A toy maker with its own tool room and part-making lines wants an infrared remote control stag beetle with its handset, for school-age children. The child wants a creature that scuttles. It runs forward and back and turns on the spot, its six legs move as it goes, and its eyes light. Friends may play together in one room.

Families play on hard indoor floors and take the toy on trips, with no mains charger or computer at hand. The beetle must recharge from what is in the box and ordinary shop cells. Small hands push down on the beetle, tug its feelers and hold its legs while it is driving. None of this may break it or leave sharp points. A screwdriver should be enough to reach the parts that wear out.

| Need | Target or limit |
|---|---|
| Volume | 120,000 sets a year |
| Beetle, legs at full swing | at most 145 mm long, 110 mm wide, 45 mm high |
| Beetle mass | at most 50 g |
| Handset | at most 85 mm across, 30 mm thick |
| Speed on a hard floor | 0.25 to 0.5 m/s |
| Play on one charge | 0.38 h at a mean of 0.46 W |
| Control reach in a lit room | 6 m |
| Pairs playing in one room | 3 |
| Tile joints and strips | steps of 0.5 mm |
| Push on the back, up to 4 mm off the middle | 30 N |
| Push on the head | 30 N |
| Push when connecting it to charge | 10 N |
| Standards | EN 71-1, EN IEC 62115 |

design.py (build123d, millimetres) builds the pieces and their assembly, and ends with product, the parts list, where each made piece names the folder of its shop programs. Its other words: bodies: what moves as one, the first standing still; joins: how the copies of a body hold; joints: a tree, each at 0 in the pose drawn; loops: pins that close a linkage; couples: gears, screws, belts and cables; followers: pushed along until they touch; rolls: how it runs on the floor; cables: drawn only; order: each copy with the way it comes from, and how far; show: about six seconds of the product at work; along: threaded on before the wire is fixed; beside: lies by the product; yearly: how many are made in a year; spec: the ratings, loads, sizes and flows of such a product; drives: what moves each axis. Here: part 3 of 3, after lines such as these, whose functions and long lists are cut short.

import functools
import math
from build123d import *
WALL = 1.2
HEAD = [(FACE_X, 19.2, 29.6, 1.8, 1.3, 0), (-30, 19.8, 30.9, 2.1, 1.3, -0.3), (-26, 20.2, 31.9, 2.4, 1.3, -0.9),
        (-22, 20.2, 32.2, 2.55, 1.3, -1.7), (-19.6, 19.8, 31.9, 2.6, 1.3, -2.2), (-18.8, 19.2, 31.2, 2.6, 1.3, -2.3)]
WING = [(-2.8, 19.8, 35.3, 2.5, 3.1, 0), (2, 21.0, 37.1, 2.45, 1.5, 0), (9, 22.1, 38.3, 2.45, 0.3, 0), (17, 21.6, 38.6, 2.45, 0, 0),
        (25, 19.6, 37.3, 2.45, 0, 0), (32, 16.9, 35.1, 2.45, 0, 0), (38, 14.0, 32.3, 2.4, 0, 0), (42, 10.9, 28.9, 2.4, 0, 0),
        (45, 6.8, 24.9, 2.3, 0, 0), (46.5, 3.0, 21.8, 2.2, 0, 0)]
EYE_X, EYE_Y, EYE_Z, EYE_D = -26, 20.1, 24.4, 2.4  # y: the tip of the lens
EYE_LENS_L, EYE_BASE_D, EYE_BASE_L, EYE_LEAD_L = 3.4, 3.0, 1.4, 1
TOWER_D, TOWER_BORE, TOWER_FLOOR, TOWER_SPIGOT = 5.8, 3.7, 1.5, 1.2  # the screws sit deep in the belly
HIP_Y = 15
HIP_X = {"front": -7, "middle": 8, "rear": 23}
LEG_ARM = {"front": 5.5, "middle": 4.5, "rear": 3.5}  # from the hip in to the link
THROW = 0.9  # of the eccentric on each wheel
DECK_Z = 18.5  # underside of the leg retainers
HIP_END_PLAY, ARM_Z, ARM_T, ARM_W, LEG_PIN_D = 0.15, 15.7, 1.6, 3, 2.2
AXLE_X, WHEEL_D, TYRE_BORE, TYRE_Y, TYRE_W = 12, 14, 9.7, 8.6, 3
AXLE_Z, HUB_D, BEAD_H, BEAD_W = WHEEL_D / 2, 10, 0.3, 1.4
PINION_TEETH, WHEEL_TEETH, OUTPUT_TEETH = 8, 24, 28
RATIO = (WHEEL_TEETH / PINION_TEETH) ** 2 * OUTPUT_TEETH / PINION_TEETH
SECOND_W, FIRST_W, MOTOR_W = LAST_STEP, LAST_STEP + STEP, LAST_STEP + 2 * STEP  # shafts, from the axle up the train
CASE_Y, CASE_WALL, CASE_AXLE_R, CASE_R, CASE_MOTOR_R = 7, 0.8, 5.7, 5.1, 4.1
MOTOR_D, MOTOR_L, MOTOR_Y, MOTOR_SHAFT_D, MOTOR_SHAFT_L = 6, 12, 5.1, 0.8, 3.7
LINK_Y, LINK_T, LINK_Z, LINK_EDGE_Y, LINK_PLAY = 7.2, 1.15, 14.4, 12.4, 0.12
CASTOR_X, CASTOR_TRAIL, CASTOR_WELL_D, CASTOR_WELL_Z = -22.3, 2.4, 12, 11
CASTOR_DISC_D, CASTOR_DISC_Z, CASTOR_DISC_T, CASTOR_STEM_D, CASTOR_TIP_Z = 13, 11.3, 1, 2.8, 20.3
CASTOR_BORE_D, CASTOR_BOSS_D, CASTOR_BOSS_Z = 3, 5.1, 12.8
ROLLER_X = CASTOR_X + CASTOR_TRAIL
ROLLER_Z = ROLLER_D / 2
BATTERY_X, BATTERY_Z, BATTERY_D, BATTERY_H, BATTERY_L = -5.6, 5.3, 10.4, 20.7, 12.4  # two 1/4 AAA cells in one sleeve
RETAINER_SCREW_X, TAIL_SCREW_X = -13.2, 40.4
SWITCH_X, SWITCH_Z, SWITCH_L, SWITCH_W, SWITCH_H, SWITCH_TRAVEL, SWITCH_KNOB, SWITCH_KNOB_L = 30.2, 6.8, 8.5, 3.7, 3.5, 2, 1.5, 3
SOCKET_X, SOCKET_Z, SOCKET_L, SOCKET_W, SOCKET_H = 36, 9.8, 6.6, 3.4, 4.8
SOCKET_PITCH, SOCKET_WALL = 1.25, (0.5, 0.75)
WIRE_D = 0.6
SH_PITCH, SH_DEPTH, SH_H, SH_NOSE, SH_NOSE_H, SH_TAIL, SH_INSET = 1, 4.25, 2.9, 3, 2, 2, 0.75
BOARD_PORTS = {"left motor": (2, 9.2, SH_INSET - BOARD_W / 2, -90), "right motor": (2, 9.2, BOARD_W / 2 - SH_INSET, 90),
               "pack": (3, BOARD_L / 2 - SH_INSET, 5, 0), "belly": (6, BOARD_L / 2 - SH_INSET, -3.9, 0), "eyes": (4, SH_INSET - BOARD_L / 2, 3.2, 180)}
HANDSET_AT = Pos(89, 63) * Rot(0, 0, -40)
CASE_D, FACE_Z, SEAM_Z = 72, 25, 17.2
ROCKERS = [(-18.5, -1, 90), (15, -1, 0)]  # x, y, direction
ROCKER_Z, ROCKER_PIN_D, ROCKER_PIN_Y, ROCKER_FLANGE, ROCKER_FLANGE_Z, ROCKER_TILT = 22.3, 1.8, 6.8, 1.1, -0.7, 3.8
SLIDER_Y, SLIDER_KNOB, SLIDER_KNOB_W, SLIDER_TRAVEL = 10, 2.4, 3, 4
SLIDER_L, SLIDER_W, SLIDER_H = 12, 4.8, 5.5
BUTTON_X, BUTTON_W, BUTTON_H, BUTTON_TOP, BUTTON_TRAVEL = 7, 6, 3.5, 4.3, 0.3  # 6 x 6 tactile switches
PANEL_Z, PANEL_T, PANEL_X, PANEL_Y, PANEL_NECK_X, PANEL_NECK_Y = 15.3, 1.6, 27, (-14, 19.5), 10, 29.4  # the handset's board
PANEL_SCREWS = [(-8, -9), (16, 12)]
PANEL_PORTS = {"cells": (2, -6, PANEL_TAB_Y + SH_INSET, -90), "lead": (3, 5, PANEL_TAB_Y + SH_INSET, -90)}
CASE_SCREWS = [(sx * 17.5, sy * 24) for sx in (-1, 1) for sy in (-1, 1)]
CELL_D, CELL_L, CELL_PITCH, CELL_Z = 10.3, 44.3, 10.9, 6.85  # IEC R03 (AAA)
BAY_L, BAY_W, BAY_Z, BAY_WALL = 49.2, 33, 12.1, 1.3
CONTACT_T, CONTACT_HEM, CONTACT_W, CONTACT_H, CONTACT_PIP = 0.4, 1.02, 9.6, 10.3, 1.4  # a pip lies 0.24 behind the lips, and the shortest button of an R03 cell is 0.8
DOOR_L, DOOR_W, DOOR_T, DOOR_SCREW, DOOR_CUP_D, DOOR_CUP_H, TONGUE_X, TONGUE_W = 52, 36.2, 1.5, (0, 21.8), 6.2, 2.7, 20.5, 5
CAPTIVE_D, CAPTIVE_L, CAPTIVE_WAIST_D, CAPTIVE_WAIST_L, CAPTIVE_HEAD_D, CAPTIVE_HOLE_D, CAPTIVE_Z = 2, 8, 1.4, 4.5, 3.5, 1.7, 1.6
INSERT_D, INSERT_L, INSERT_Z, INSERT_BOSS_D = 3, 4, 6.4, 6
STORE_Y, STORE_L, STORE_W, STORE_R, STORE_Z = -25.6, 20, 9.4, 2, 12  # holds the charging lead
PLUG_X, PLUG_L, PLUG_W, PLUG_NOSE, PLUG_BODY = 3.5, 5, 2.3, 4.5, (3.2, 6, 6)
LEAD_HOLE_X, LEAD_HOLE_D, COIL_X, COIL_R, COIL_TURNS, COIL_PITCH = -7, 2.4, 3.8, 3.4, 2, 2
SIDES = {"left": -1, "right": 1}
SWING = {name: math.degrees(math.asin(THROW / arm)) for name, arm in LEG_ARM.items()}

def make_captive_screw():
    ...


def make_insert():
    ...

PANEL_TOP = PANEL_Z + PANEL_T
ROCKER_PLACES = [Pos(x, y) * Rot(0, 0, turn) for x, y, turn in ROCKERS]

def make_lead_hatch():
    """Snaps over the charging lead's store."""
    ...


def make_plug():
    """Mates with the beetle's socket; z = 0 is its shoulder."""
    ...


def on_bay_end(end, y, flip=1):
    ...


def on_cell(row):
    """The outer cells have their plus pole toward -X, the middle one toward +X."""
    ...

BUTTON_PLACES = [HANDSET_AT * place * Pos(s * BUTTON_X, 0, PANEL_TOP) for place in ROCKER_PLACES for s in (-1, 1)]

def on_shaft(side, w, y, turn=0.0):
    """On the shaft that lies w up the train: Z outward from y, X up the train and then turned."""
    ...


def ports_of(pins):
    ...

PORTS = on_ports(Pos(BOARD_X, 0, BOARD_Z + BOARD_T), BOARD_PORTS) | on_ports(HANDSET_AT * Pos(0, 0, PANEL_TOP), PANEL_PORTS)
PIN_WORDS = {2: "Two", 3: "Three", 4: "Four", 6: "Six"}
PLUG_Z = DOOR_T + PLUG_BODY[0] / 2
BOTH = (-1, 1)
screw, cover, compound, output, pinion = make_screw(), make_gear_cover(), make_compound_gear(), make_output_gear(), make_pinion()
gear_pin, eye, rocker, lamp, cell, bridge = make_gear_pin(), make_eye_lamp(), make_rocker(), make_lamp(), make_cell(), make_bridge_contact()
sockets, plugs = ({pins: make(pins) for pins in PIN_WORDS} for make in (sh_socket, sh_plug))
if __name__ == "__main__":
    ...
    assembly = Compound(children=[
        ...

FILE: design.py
        *[on_bay_end(end, -end * CELL_PITCH / 2, -end) * bridge for end in BOTH],  # Bridge contact
        *[on_cell(row) * cell for row in (-1, 0, 1)],  # Cell
        HANDSET_AT * Pos(PLUG_X, STORE_Y, PLUG_Z) * Rot(0, 90, 0) * make_plug(),  # Charging plug-1
        HANDSET_AT * make_lead_hatch(),  # Lead hatch-1
        *[HANDSET_AT * Pos(*p, PANEL_Z) * Rot(180, 0, 0) * screw for p in PANEL_SCREWS],  # Screw
        *[HANDSET_AT * Pos(*p, SEAM_Z - TOWER_FLOOR) * Rot(180, 0, 0) * screw for p in CASE_SCREWS],  # Screw
        Pos(TAIL_SCREW_X, 0, DECK_Z + WALL) * screw,  # Screw-18
        HANDSET_AT * Pos(*DOOR_SCREW, INSERT_Z + INSERT_L) * make_insert(),  # Door insert-1
        HANDSET_AT * Pos(*DOOR_SCREW, CAPTIVE_Z) * Rot(180, 0, 0) * make_captive_screw(),  # Captive screw-1
        *[place * sockets[2] for place in ports_of(2)],  # Two-pin socket
        *[place * plugs[2] for place in ports_of(2)],  # Two-pin plug
        *[place * sockets[3] for place in ports_of(3)],  # Three-pin socket
        *[place * plugs[3] for place in ports_of(3)],  # Three-pin plug
        PORTS["eyes"][1] * sockets[4],  # Four-pin socket-1
        PORTS["eyes"][1] * plugs[4],  # Four-pin plug-1
        PORTS["belly"][1] * sockets[6],  # Six-pin socket-1
        PORTS["belly"][1] * plugs[6],  # Six-pin plug-1
    ])


# ---------------------------------------------------------------- the product
def made(folder, material="ABS", finish="black plastic", **more):
    return {"folder": folder, "material": material, "finish": finish, **more}


def shaft_at(side, w):
    return list(on_shaft(side, w, CASE_Y / 2).position)


def wire(colour, *points):
    return {"d": WIRE_D, "finish": colour + " plastic", "through": [["body", list(at), list(way)] for at, way in points]}


def port_copy(name, kind):
    """The name of the socket or the plug at a port."""
    pins = PORTS[name][0]
    return f"{PIN_WORDS[pins]}-pin {kind}-{[port for port in PORTS if PORTS[port][0] == pins].index(name) + 1}"


def port_way(name):
    place = PORTS[name][1]
    return (place * Pos(1, 0, 0)).position - place.position


def into_plug(name, pin_number):
    """Where a wire enters the tail of its plug, and its way."""
    pins, place = PORTS[name]
    return (place * Pos(SH_TAIL, (pin_number - (pins + 1) / 2) * SH_PITCH, SH_H / 2)).position, -port_way(name)


def plug_in(name):
    return {"put": [port_copy(name, "plug")], "from": list(port_way(name)), "travel": SH_NOSE + 1}


UP, DOWN, FORE, AFT = (0, 0, 1), (0, 0, -1), (-1, 0, 0), (1, 0, 0)
POM, WHITE = "acetal (POM)", "white plastic"
MOTOR_NAME = "coreless brushed DC motor 0612, 3 V, 0.1 mN m at 15000 rpm, with a knurled 0.8 shaft"
SWITCH_NAME = "slide switch SS12D00, single pole changeover, 0.5 A"
WHEEL_RPM, MOTOR_RATED, MOTOR_STALL, EFFICIENCY = 15000 / RATIO, 0.0001, 0.00025, 0.6

bodies = {"body": [], "castor": ["Castor fork-1", "Roller pin-1"], "roller": ["Roller-1"], "switch knob": ["Power switch knob-1"]}
joints = [{"name": "castor", "type": "hinge", "on": "body", "moves": "castor", "at": [CASTOR_X, 0, (CASTOR_BOSS_Z + CASTOR_TIP_Z) / 2], "axis": [0, 0, 1]},
          {"name": "roller", "type": "hinge", "on": "castor", "moves": "roller", "at": [ROLLER_X, 0, ROLLER_Z], "axis": [0, 1, 0]},
          {"name": "power switch", "type": "slide", "on": "body", "moves": "switch knob", "at": [SWITCH_X, 0, SWITCH_Z], "axis": [0, 1, 0],
           "range": [0, SWITCH_TRAVEL], "holds_by": ["Power switch knob-1", "Power switch-1"]}]
joins = [["Gear pin-1", "Gear frame-1", "press"], ["Gear pin-2", "Gear frame-1", "press"],  # a light push fit; the covers' blind seats hold them
         ["Roller pin-1", "Castor fork-1", "press"], ["Mouth piece-1", "Belly chassis-1", "glue"],
         ["Infrared receiver-1", "Beetle board-1", "solder"], ["Receiver spacer-1", "Beetle board-1", "glue"], ["Battery pad-1", "Beetle board-1", "glue"]]
for name in PORTS:
    joins += [[port_copy(name, "socket"), "Beetle board-1" if name in BOARD_PORTS else "Handset board-1", "solder"], [port_copy(name, "plug"), port_copy(name, "socket"), "press"]]
loops, couples, drives, cables, axle_groups = [], [], [], [], {}

for n, (name, s) in enumerate(SIDES.items(), 1):
    side, out = name.capitalize(), [0, s, 0]
    train = [(f"{name} wheel", 0, f"Output gear-{n}"), (f"{name} second gear", SECOND_W, f"Compound gear-{n + 2}"),
             (f"{name} first gear", FIRST_W, f"Compound gear-{n}"), (f"{name} rotor", MOTOR_W, f"Motor pinion-{n}")]
    for shaft_name, w, gear in train:
        bodies[shaft_name] = [gear]
        joints.append({"name": shaft_name, "type": "hinge", "on": "body", "moves": shaft_name, "at": shaft_at(s, w), "axis": [0, 1, 0]})
    bodies[f"{name} wheel"] += [f"Axle-{n}", f"Wheel hub-{n}", f"Tyre-{n}"]
    bodies[f"{name} rotor"] += [f"Motor shaft-{n}"]
    for slow, fast, teeth in zip(train, train[1:], (OUTPUT_TEETH, WHEEL_TEETH, WHEEL_TEETH)):
        couples.append({"follows": fast[0], "drive": slow[0], "ratio": -teeth / PINION_TEETH, "between": [fast[2], slow[2]]})
    drives.append({"joint": f"{name} wheel", "by": [f"Motor-{n}", f"Motor shaft-{n}"], "rated": round(MOTOR_RATED * RATIO * EFFICIENCY, 4),
                   "peak": round(MOTOR_STALL * RATIO * EFFICIENCY, 4), "speed": round(WHEEL_RPM * 6), "brake": False})
    bodies[f"{name} link"] = [f"{side} link-1"]
    joints.append({"name": f"{name} link", "type": "slide", "on": "body", "moves": f"{name} link", "at": [AXLE_X, s * TYRE_Y, LINK_Z + LINK_T / 2], "axis": [1, 0, 0],
                   "range": sorted([0, -2 * s * THROW])})
    loops.append({"between": [f"{name} link", f"{name} wheel"], "type": "slot", "at": [AXLE_X + s * THROW, s * (LINK_Y + LINK_T / 2), AXLE_Z], "axis": [0, 1, 0], "along": [0, 0, 1]})
    for leg, x in HIP_X.items():
        bodies[f"{name} {leg} leg"] = [f"{side} {leg} leg-1"]
        joints.append({"name": f"{name} {leg} hip", "type": "hinge", "on": "body", "moves": f"{name} {leg} leg", "at": [x, s * HIP_Y, ARM_Z], "axis": [0, 0, 1],
                       "range": [-2 * SWING[leg], 0]})
        loops.append({"between": [f"{name} link", f"{name} {leg} leg"], "type": "slot", "axis": [0, 0, 1], "along": [0, 1, 0],
                      "at": [x + s * THROW, s * (HIP_Y - math.sqrt(LEG_ARM[leg] ** 2 - THROW ** 2)), LINK_Z + LINK_T / 2]})
    joins += [[f"Motor-{n}", f"Gear cover-{n}", "press"], [f"Motor pinion-{n}", f"Motor shaft-{n}", "press"], [f"Output gear-{n}", f"Axle-{n}", "press"],
              [f"Wheel hub-{n}", f"Axle-{n}", "press"], [f"Tyre-{n}", f"Wheel hub-{n}", "press"], [f"Eye lamp-{n}", "Head and thorax cover-1", "glue"],
              [f"{side} mandible-1", "Head and thorax cover-1", "glue"], [f"{side} antenna-1", "Belly chassis-1", "glue"]]
    axle_groups[name] = {"group": f"{name} axle", "steps": [{"put": [f"Axle-{n}"]}, {"put": [f"Output gear-{n}"], "from": [0, -s, 0], "travel": 8}]}
    motor_x, _, motor_z = shaft_at(s, MOTOR_W)
    for k, colour in ((1, "red"), (2, "blue")):
        outer = s * (3 - 2 * k)
        z = motor_z + 0.4 - 0.9 * outer
        cables.append(wire(colour, ((motor_x - 1.2, s * (MOTOR_Y + MOTOR_L), z), out), ((motor_x - 3.8, s * 19.5, z), FORE), ((8.3 - 0.8 * outer, s * 17.4, 25.5), (0, -s * 0.5, 1)),
                           ((13, s * (14.8 + 0.5 * outer), 29.2), AFT), into_plug(f"{name} motor", k)))
    # the eyes' wires hang in a loop, so that they are plugged in before the head goes on
    for dx, pin_number, colour in ((-0.9, 2.5 - 1.5 * s, "red"), (0.9, 2.5 - 0.5 * s, "black")):
        cables.append(wire(colour, ((EYE_X + dx, s * (EYE_Y - EYE_LENS_L - EYE_BASE_L - EYE_LEAD_L), EYE_Z), (0, -s, 0)),
                           ((-27.2 + dx * 0.7, s * 12.3, EYE_Z - 2.6), DOWN), ((-27.4 + dx / 2, s * 9.4, 15 + dx), (0, -s, 0)),
                           ((-25.8 + dx, s * 6.3, 19), (0.5, 0, 1)), ((-19.5, s * 6.1, 24.4 - dx), (1, -s * 0.2, 0.6)), into_plug("eyes", pin_number)))


def stacked(*copies):
    return {"put": list(copies), "from": [0, 1, 0], "travel": 14}


# The gear case is stacked on its left cover, whose seats stop the two pins while the frame is pressed over them
drive_steps = [{"put": ["Gear cover-1"]}, stacked("Gear pin-1", "Gear pin-2"), axle_groups["left"], stacked("@left axle"), stacked("Compound gear-3"), stacked("Compound gear-1"),
               stacked("Gear frame-1"), stacked("Compound gear-2"), stacked("Compound gear-4"), axle_groups["right"], stacked("@right axle"), stacked("Gear cover-2"),
               *({"put": [f"Screw-{n}"], "from": [0, s, 0], "travel": 12} for n, s in enumerate(BOTH, 1))]
for n, (name, s) in enumerate(SIDES.items(), 1):
    drive_steps += [
        {"group": f"{name} motor", "steps": [{"put": [f"Motor-{n}", f"Motor shaft-{n}"]}, {"put": [f"Motor pinion-{n}"], "from": [0, -s, 0], "travel": 5}]},
        {"put": [f"@{name} motor"], "from": [0, s, 0], "travel": 14}, {"put": [f"{name.capitalize()} link-1"], "from": [0, s, 0], "travel": 14},
        {"group": f"{name} wheel", "steps": [{"put": [f"Wheel hub-{n}"]}, {"put": [f"Tyre-{n}"], "from": [0, s, 0], "travel": 6}]},
        {"put": [f"@{name} wheel"], "from": [0, s, 0], "travel": 12}]

# Supply of the beetle: 2.4 V from the NiMH pack, 0.19 A mean and 0.9 A for the moment that both motors stall, on 30 AWG leads with plugs for 1 A.
#   pack (plus, thermistor, minus) -> 0.75 A resettable fuse -> 4 A MOSFET -> 0.1 R shunt -> one DRV8837 bridge (1.8 A) for each motor, a red and a blue lead
#   belly switch: its middle pin is the pack's minus; it turns on the MOSFET's gate (run, 0.03 mA) or closes the charging socket's return (off, 0.35 A at most)
#   3.3 V, 20 mA from a step-up converter that runs down to 0.9 V: controller, the bridges' logic, infrared receiver; eye lamps 220 R each, a red and a black lead
#   the ATtiny404 ramps the motors up in 0.1 s, halves them for a spin, and stops them 0.2 s after the last command or after 0.5 s over 0.3 A
SWITCH_PIN_Z, SOCKET_PIN_Z, TAB_Z = SWITCH_Z + SWITCH_H + 2.5, SOCKET_Z + SOCKET_H + 2, DECK_Z + 3.5
for k, (pack, switch, socket) in enumerate((("red", "orange", "grey"), ("white", "black", "white"), ("black", "grey", "red")), -1):
    (end, way), pin_y = into_plug("pack", k + 2), k * SOCKET_PITCH
    cables += [
        wire(pack, ((BATTERY_X - 0.7 * k, BATTERY_L / 2, TAB_Z), (0, 1, 0)), ((2, 11.6 + 0.7 * k, 24), (1, 0, 0.3)), ((15.5, 11.6 + 0.7 * k, 26.3), AFT),
             ((26.8, end.Y + 3.5, 25.2), (1, -0.35, 0)), ((end.X + 2.3, end.Y + 1.1, end.Z - 2.1), (0, -0.5, 0.8)), (end, way)),
        wire(switch, ((SWITCH_X, 2 * k, SWITCH_PIN_Z), UP), ((SWITCH_X, 2 * k, 20), UP), ((SWITCH_X + 1.2, k - 4.6, 26.4), (0, -0.5, 1)), into_plug("belly", k + 2)),
        wire(socket, ((SOCKET_X + 0.3, pin_y, SOCKET_PIN_Z), UP), ((SOCKET_X + 0.3, pin_y, 22), UP), ((34.5, k - 1.6, 27.8), (-1, -0.3, 0.8)), into_plug("belly", k + 5))]


def in_hand(*point):
    return list((HANDSET_AT * Pos(*point)).position)


def hand_way(*way, place=Pos()):
    return list((HANDSET_AT * place * Pos(*way)).position - (HANDSET_AT * place).position)


def hand_wire(colour, plug_end, *points):
    return wire(colour, *((in_hand(*at), hand_way(*way)) for at, way in points), plug_end)


# Supply of the handset: 4.5 V from three AAA cells, behind a 0.5 A resettable fuse and a MOSFET against reversal; 0.08 A pulses to the emitter through a BC817.
#   Charging plug (minus, thermistor, plus): a MOSFET, 2.2 R and a diode pass 0.35 A from fresh cells, which the ATtiny404 pulses down to a mean of 0.18 A, and 0.11 A at 1.2 V a cell.
#   It ends the charge when the pack's voltage falls by 10 mV, or it warms by 1 K a minute or to 45 C; at the latest after 0.1 Ah. Without a thermistor it does not start.
TAG_Z = CELL_Z + CONTACT_H / 2 + 2.2
# the cells' wires lie in loops beside the bay, so that the two shells can lie open side by side
cables += [hand_wire("red", into_plug("cells", 1), ((-BAY_L / 2, -CELL_PITCH, TAG_Z), FORE), ((-29, -9, 10), (0, 0.5, -1)), ((-30, 2, 4), (0, 1, 0)), ((-30.5, 9, 11), UP),
                     ((-30.5, -1, 18), (0, -1, 0.2)), ((-25, -16.5, 19), (1, -0.6, 0)), ((-14, -19, 19), (1, -0.5, 0)), ((-9.3, -23.6, 18.6), AFT)),
           hand_wire("black", into_plug("cells", 2), ((BAY_L / 2, CELL_PITCH, TAG_Z), AFT), ((29, 9, 10), (0, -0.5, -1)), ((30, -2, 4), (0, -1, 0)), ((30.5, -9, 11), UP),
                     ((25, -16.5, 19), (-1, -0.4, 0.3)), ((13, -19.5, 21.6), (-1, -0.3, 0)), ((3, -22.5, 21.6), (-1, -0.3, 0)), ((-2.7, -23.6, 19), (-1, 0, -0.4)))]


def coil(lift):
    """The charging lead as it lies in its store, from the plug up to the roof."""
    turn = [(-COIL_X, -COIL_R, AFT), (COIL_X, -COIL_R, AFT), (COIL_X + COIL_R, 0, (0, 1, 0)), (COIL_X, COIL_R, FORE), (-COIL_X, COIL_R, FORE), (-COIL_X - COIL_R, 0, (0, -1, 0))]
    points = (turn * COIL_TURNS)[:-1]
    return [((x, STORE_Y + y, DOOR_T + PLUG_BODY[0] + 1.1 + lift + COIL_PITCH * k / len(turn)), way) for k, (x, y, way) in enumerate(points)]


# a knot over the store's roof takes the pull on the charging lead; the knot is not drawn
cables += [hand_wire(colour, into_plug("lead", k + 2), ((PLUG_X - PLUG_BODY[2], STORE_Y - k * SOCKET_PITCH, PLUG_Z), FORE),
                     ((-5.8 + 0.8 * k, STORE_Y - 1.7 - 0.6 * k, PLUG_Z + 1.4 - 0.3 * k), (0, -0.8, 0.6)), *coil(-0.65 * k),
                     ((LEAD_HOLE_X - 0.65 * k, STORE_Y, STORE_Z + 0.4), UP), ((-3, STORE_Y - 2, 16.5 + 0.65 * k), (1, -0.2, 0)), ((2.4, STORE_Y - 1 - 0.65 * k, 17.8), (1, 0.5, 0.2)))
           for k, colour in ((-1, "black"), (0, "white"), (1, "red"))]
bodies["channel knob"] = ["Channel switch knob-1"]
joints.append({"name": "channel", "type": "slide", "on": "body", "moves": "channel knob", "at": in_hand(0, SLIDER_Y, PANEL_TOP + SLIDER_H), "axis": hand_way(1, 0, 0),
               "range": [0, SLIDER_TRAVEL], "holds_by": ["Channel switch knob-1", "Channel switch-1"]})
followers = []
for n, (name, place) in enumerate(zip(("drive rocker", "steer rocker"), ROCKER_PLACES), 1):
    bodies[name] = [f"Rocker-{n}"]
    joints.append({"name": name, "type": "hinge", "on": "body", "moves": name, "at": in_hand(*ROCKERS[n - 1][:2], ROCKER_Z), "axis": hand_way(0, 1, 0, place=place),
                   "range": [-ROCKER_TILT, ROCKER_TILT], "holds_by": "hand"})  # the switches' domes centre it, to within its rest gap
    for k in (2 * n - 1, 2 * n):
        bodies[f"button {k}"] = [f"Tactile switch plunger-{k}"]
        joints.append({"name": f"button {k}", "type": "slide", "on": "body", "moves": f"button {k}", "at": list((BUTTON_PLACES[k - 1] * Pos(0, 0, BUTTON_H)).position),
                       "axis": [0, 0, 1], "range": [-BUTTON_TRAVEL, 0]})
        followers.append({"joint": f"button {k}", "between": [f"Tactile switch plunger-{k}", f"Rocker-{n}"], "toward": 1})
ON_PANEL = ["Channel switch-1", "Power lamp-1", "Charge lamp-1", "Infrared emitter-1", *(f"Tactile switch-{k}" for k in range(1, 5))]
CONTACTS, CELLS = ["Plus contact-1", "Minus contact-1", "Bridge contact-1", "Bridge contact-2"], ["Cell-1", "Cell-2", "Cell-3"]
joins += [*([part, "Handset board-1", "solder"] for part in ON_PANEL), ["Door insert-1", "Handset back-1", "press"],
          ["Lead hatch-1", "Handset back-1", "snap"], ["Charging plug-1", "Lead hatch-1", "rests"],
          *([contact_name, "Handset back-1", "press"] for contact_name in CONTACTS)]  # their barbs bite behind the lips and are not drawn
HANDSET = ["Handset back-1", "Handset front-1", "Battery door-1", "Rocker-1", "Rocker-2", "Handset board-1", "Channel switch knob-1", "Charging plug-1", "Lead hatch-1", *ON_PANEL,
           *CONTACTS, *CELLS, *(f"Tactile switch plunger-{k}" for k in range(1, 5)), *(f"Screw-{n}" for n in range(12, 18)), "Door insert-1", "Captive screw-1",
           *(port_copy(name, kind) for name in PANEL_PORTS for kind in ("socket", "plug"))]
BUTTON_NAME = "tactile switch 6 x 6 x 4.3, 3.5 N, 50 mA"
CHANNEL_NAME = "slide switch 12 x 4.8 x 5.5, single pole, three positions 2 apart, 0.3 A"
LEGS = [f"{side} {leg} leg" for side in ("Left", "Right") for leg in HIP_X]


def from_above(*copies, travel=30):
    return {"put": list(copies), "from": list(UP), "travel": travel}


def from_below(*copies, travel=25):
    return {"put": list(copies), "from": list(DOWN), "travel": travel}


handset_steps = [
    {"put": ["Handset front-1"]},
    from_below("Rocker-1", "Rocker-2"),
    {"group": "handset board", "steps": [
        {"put": ["Handset board-1"]},
        from_above(*(port_copy(name, "socket") for name in PANEL_PORTS), travel=6),
        *(from_above(f"Tactile switch-{k}", f"Tactile switch plunger-{k}", travel=6) for k in range(1, 5)),
        from_above("Channel switch-1", "Channel switch knob-1", travel=6),
        from_above("Power lamp-1", "Charge lamp-1", "Infrared emitter-1", travel=10)]},
    from_below("@handset board"),
    from_below("Screw-12", "Screw-13"),
    # the cells' wires are soldered to their tags once the contacts are in, and the charging lead is fed through its window and slot
    {"group": "handset back", "steps": [{"put": ["Handset back-1"]}, from_above("Door insert-1"), from_below(*CONTACTS), from_below("Charging plug-1"), from_below("Lead hatch-1")]},
    *(plug_in(name) for name in PANEL_PORTS),
    from_below("@handset back"),
    from_below(*(f"Screw-{n}" for n in range(14, 18))),
    from_below(*CELLS),
    {"put": ["Battery door-1"], "turn": {"at": in_hand(0, -DOOR_W / 2, DOOR_T), "axis": hand_way(-1, 0, 0), "angle": 8}, "path": [hand_way(0, 2.6, -0.36), [0, 0, -12]]},
    from_below("Captive screw-1")]

product = {
    "name": "Infrared remote control stag beetle toy robot",
    "yearly": 120000,
    "pieces": {
        "Belly chassis": made("belly_chassis"),
        "Wing cases": made("wing_cases", finish="#e9c878 paint"),
        "Head and thorax cover": made("head_cover"),
        "Left mandible": made("left_mandible", "PVC", "#a8461a paint"),  # both jaws are of the semi-rigid grade of toy figures, which bends and does not snap
        "Right mandible": made("right_mandible", "PVC", "#a8461a paint"),
        "Mouth piece": made("mouth_piece"),
        "Left antenna": made("left_antenna", "PVC"),  # both antennae are of a soft, plasticised grade
        "Right antenna": made("right_antenna", "PVC"),
        **{leg: made(leg.lower().replace(" ", "_"), "PP") for leg in LEGS},
        "Left link": made("left_link", "PA6"),
        "Right link": made("right_link", "PA6"),
        "Front retainer": made("front_retainer"),
        "Rear retainer": made("rear_retainer"),
        "Gear frame": made("gear_frame", POM),
        "Gear cover": made("gear_cover", POM),
        "Motor pinion": made("motor_pinion", "PA6", WHITE),
        "Compound gear": made("compound_gear", "PA6", WHITE),
        "Output gear": made("output_gear", POM, WHITE),
        "Axle": made("axle", "bolt steel 23MnB4", "nickel"),
        "Wheel hub": made("wheel_hub", POM),
        "Tyre": made("tyre", "TPE", "black rubber"),
        "Castor fork": made("castor_fork", "PA6"),
        "Roller": made("roller", POM),
        "Battery pad": made("battery_pad", "foam", "dark grey foam"),
        "Beetle board": made("beetle_board", "FR4", "green"),
        "Motor": {"bought": MOTOR_NAME, "finish": "steel", "material": "steel", "grams": 1.3},
        "Motor shaft": {"bought": MOTOR_NAME, "finish": "steel", "material": "steel", "grams": 0.06},
        "Gear pin": {"bought": "ground steel gear shaft 1 x 13", "finish": "steel", "material": "steel", "grams": 0.08},
        "Roller pin": {"bought": "steel axle pin 1.5 x 6, knurled at one end", "finish": "steel", "material": "steel", "grams": 0.08},
        "Battery": {"bought": "NiMH battery pack 2.4 V 0.08 Ah, two 1/4 AAA cells with a 10 k thermistor and three leads", "finish": "green plastic", "grams": 5.5},
        "Infrared receiver": {"bought": "infrared receiver, 38 kHz, 2.7 to 5.5 V, 5 x 6 body with a barrel lens", "finish": "#10201e plastic", "grams": 0.3},
        "Receiver spacer": {"bought": "nylon LED spacer 4 x 6", "finish": "black plastic", "grams": 0.06},
        **{f"{word}-pin socket": {"bought": f"JST SM0{pins}B-SRSS-TB keyed socket, 1 A", "finish": WHITE, "grams": round(0.02 * (pins + 2), 2)} for pins, word in PIN_WORDS.items()},
        **{f"{word}-pin plug": {"bought": f"JST SHR-0{pins}V-S keyed plug with crimp contacts, 1 A", "finish": WHITE, "grams": round(0.01 * (pins + 1), 2)} for pins, word in PIN_WORDS.items()},
        "Eye lamp": {"bought": "red LED, 2.4 mm smoked tower lens, 1.8 V 10 mA", "finish": "#1c1010 plastic", "grams": 0.08},
        "Power switch": {"bought": SWITCH_NAME, "finish": "steel", "grams": 0.3},
        "Power switch knob": {"bought": SWITCH_NAME, "finish": "black plastic", "grams": 0.02},
        "Charging socket": {"bought": "keyed three-pin socket, 1.25 mm pitch, 1 A", "finish": WHITE, "grams": 0.1},
        "Screw": {"bought": "TAPPING 1.7x7"},
        "Handset front": made("handset_front"),
        "Handset back": made("handset_back"),
        "Battery door": made("battery_door"),
        "Rocker": made("rocker", finish="#c9c9cc paint"),
        "Lead hatch": made("lead_hatch"),
        "Door insert": {"bought": "INSERT M2x4"},
        "Captive screw": {"bought": "captive pan head screw M2 x 8 with a 1.4 waist", "finish": "nickel", "material": "steel", "grams": 0.2,
                          "threads": [{"male": True, "d": CAPTIVE_D, "pitch": 0.4, "from": [0, 0, -CAPTIVE_WAIST_L], "to": [0, 0, -CAPTIVE_L]}]},
        "Handset board": made("handset_board", "FR4", "green"),
        "Tactile switch": {"bought": BUTTON_NAME, "finish": "steel", "grams": 0.2},
        "Tactile switch plunger": {"bought": BUTTON_NAME, "finish": "black plastic", "grams": 0.02},
        "Channel switch": {"bought": CHANNEL_NAME, "finish": "blackened steel", "grams": 0.5},
        "Channel switch knob": {"bought": CHANNEL_NAME, "finish": "black plastic", "grams": 0.06},
        "Power lamp": {"bought": "LED 3", "finish": "#c0181e plastic"},
        "Charge lamp": {"bought": "LED 3", "finish": "#148a58 plastic"},
        "Infrared emitter": {"bought": "infrared LED 5 mm, 940 nm, 100 mA", "finish": "#30343a plastic", "grams": 0.3},
        "Plus contact": {"bought": "AAA cell contact, plus, with solder tag", "finish": "nickel", "material": "spring steel", "grams": 0.4},
        "Minus contact": {"bought": "AAA cell contact, conical spring 6 mm free, with solder tag", "finish": "nickel", "material": "spring steel", "grams": 0.5},
        "Bridge contact": {"bought": "AAA twin cell contact, plus and conical spring 6 mm free", "finish": "nickel", "material": "spring steel", "grams": 0.9},
        "Cell": {"bought": "CELL AAA", "grams": 11},
        "Charging plug": {"bought": "keyed three-pin plug, 1.25 mm pitch, on a 120 mm lead", "finish": WHITE, "grams": 0.15},
    },
    "bodies": bodies,
    "joins": joins,
    "joints": joints,
    "loops": loops,
    "couples": couples,
    "followers": followers,
    "drives": drives,
    "beside": HANDSET,
    "rolls": {"along": [-1, 0, 0], "wheels": [["left wheel", "Tyre-1"], ["right wheel", "Tyre-2"], ["roller", "Roller-1"]]},
    "cables": cables,
    "order": [  # leads come crimped to their plugs and, but for the cells', soldered to their parts; gears are greased and the charging lead knotted between these steps
        {"put": ["Belly chassis-1"]},
        {"group": "drive unit", "steps": drive_steps},
        from_above("@drive unit"),
        {"group": "castor", "steps": [{"put": ["Castor fork-1"]}, from_below("Roller-1", travel=10), {"put": ["Roller pin-1"], "from": [0, 1, 0], "travel": 10}]},
        from_above("@castor"),
        from_above("Power switch-1", "Power switch knob-1"),
        from_above("Charging socket-1"),
        from_above(*(leg + "-1" for leg in LEGS)),
        from_above("Front retainer-1", "Rear retainer-1"),
        from_above("Screw-3", "Screw-4", "Screw-5", "Screw-18"),
        from_above("Battery-1"),
        {"group": "board", "steps": [{"put": ["Beetle board-1"]}, from_above(*(port_copy(name, "socket") for name in BOARD_PORTS), travel=6), from_above("Receiver spacer-1", travel=6),
                                     from_above("Infrared receiver-1", travel=10), from_below("Battery pad-1", travel=6)]},
        from_above("@board", travel=12),
        from_above("Screw-6", "Screw-7", travel=12),
        *(plug_in(name) for name in BOARD_PORTS if name != "eyes"),
        from_above("Left antenna-1", "Right antenna-1", travel=12),
        {"put": ["Mouth piece-1"], "from": list(FORE), "travel": 10},
        from_above("Wing cases-1", travel=22),
        from_below("Screw-10", "Screw-11"),
        {"group": "head", "steps": [{"put": ["Head and thorax cover-1"]},
                                    *({"put": [f"Eye lamp-{n}"], "path": [[0, -6 * s, 0], [0, 0, -10]]} for n, s in enumerate(BOTH, 1)),
                                    from_below("Left mandible-1", "Right mandible-1", travel=12)]},
        plug_in("eyes"),
        from_above("@head", travel=22),
        from_below("Screw-8", "Screw-9"),
        {"group": "handset", "steps": handset_steps},
        from_above("@handset"),
    ],
    "show": [{"light": True, "seconds": 0.3}, {"move": {"drive rocker": ROCKER_TILT}, "seconds": 0.2}, {"move": {"roll": 110}, "seconds": 2, "steady": True},
             {"move": {"drive rocker": -ROCKER_TILT, "castor": 180}, "seconds": 0.2}, {"move": {"roll": 0}, "seconds": 2, "steady": True},
             {"move": {"drive rocker": 0, "steer rocker": ROCKER_TILT, "castor": 90}, "seconds": 0.2},
             {"move": {"left wheel": 720, "right wheel": -720}, "seconds": 1.2, "steady": True},
             {"move": {"steer rocker": 0}, "seconds": 0.2}],
    "spec": {"size": [None, None, 39], "grams": 36, "volts": 2.4, "watts": 0.46, "run_hours": 0.38, "use": "toy",
             # a child's push on the back and on the head, and the charging plug going in
             "loads": [{"on": "Wing cases-1", "newtons": 30, "way": list(DOWN), "at": [AXLE_X, 4, WING[2][2]]},
                       {"on": "Head and thorax cover-1", "newtons": 30, "way": list(DOWN), "at": [CASTOR_X, 0, HEAD[3][2]]},
                       {"on": "Charging socket-1", "newtons": 10, "way": list(UP), "at": [SOCKET_X, 0, SOCKET_Z]}]},
}
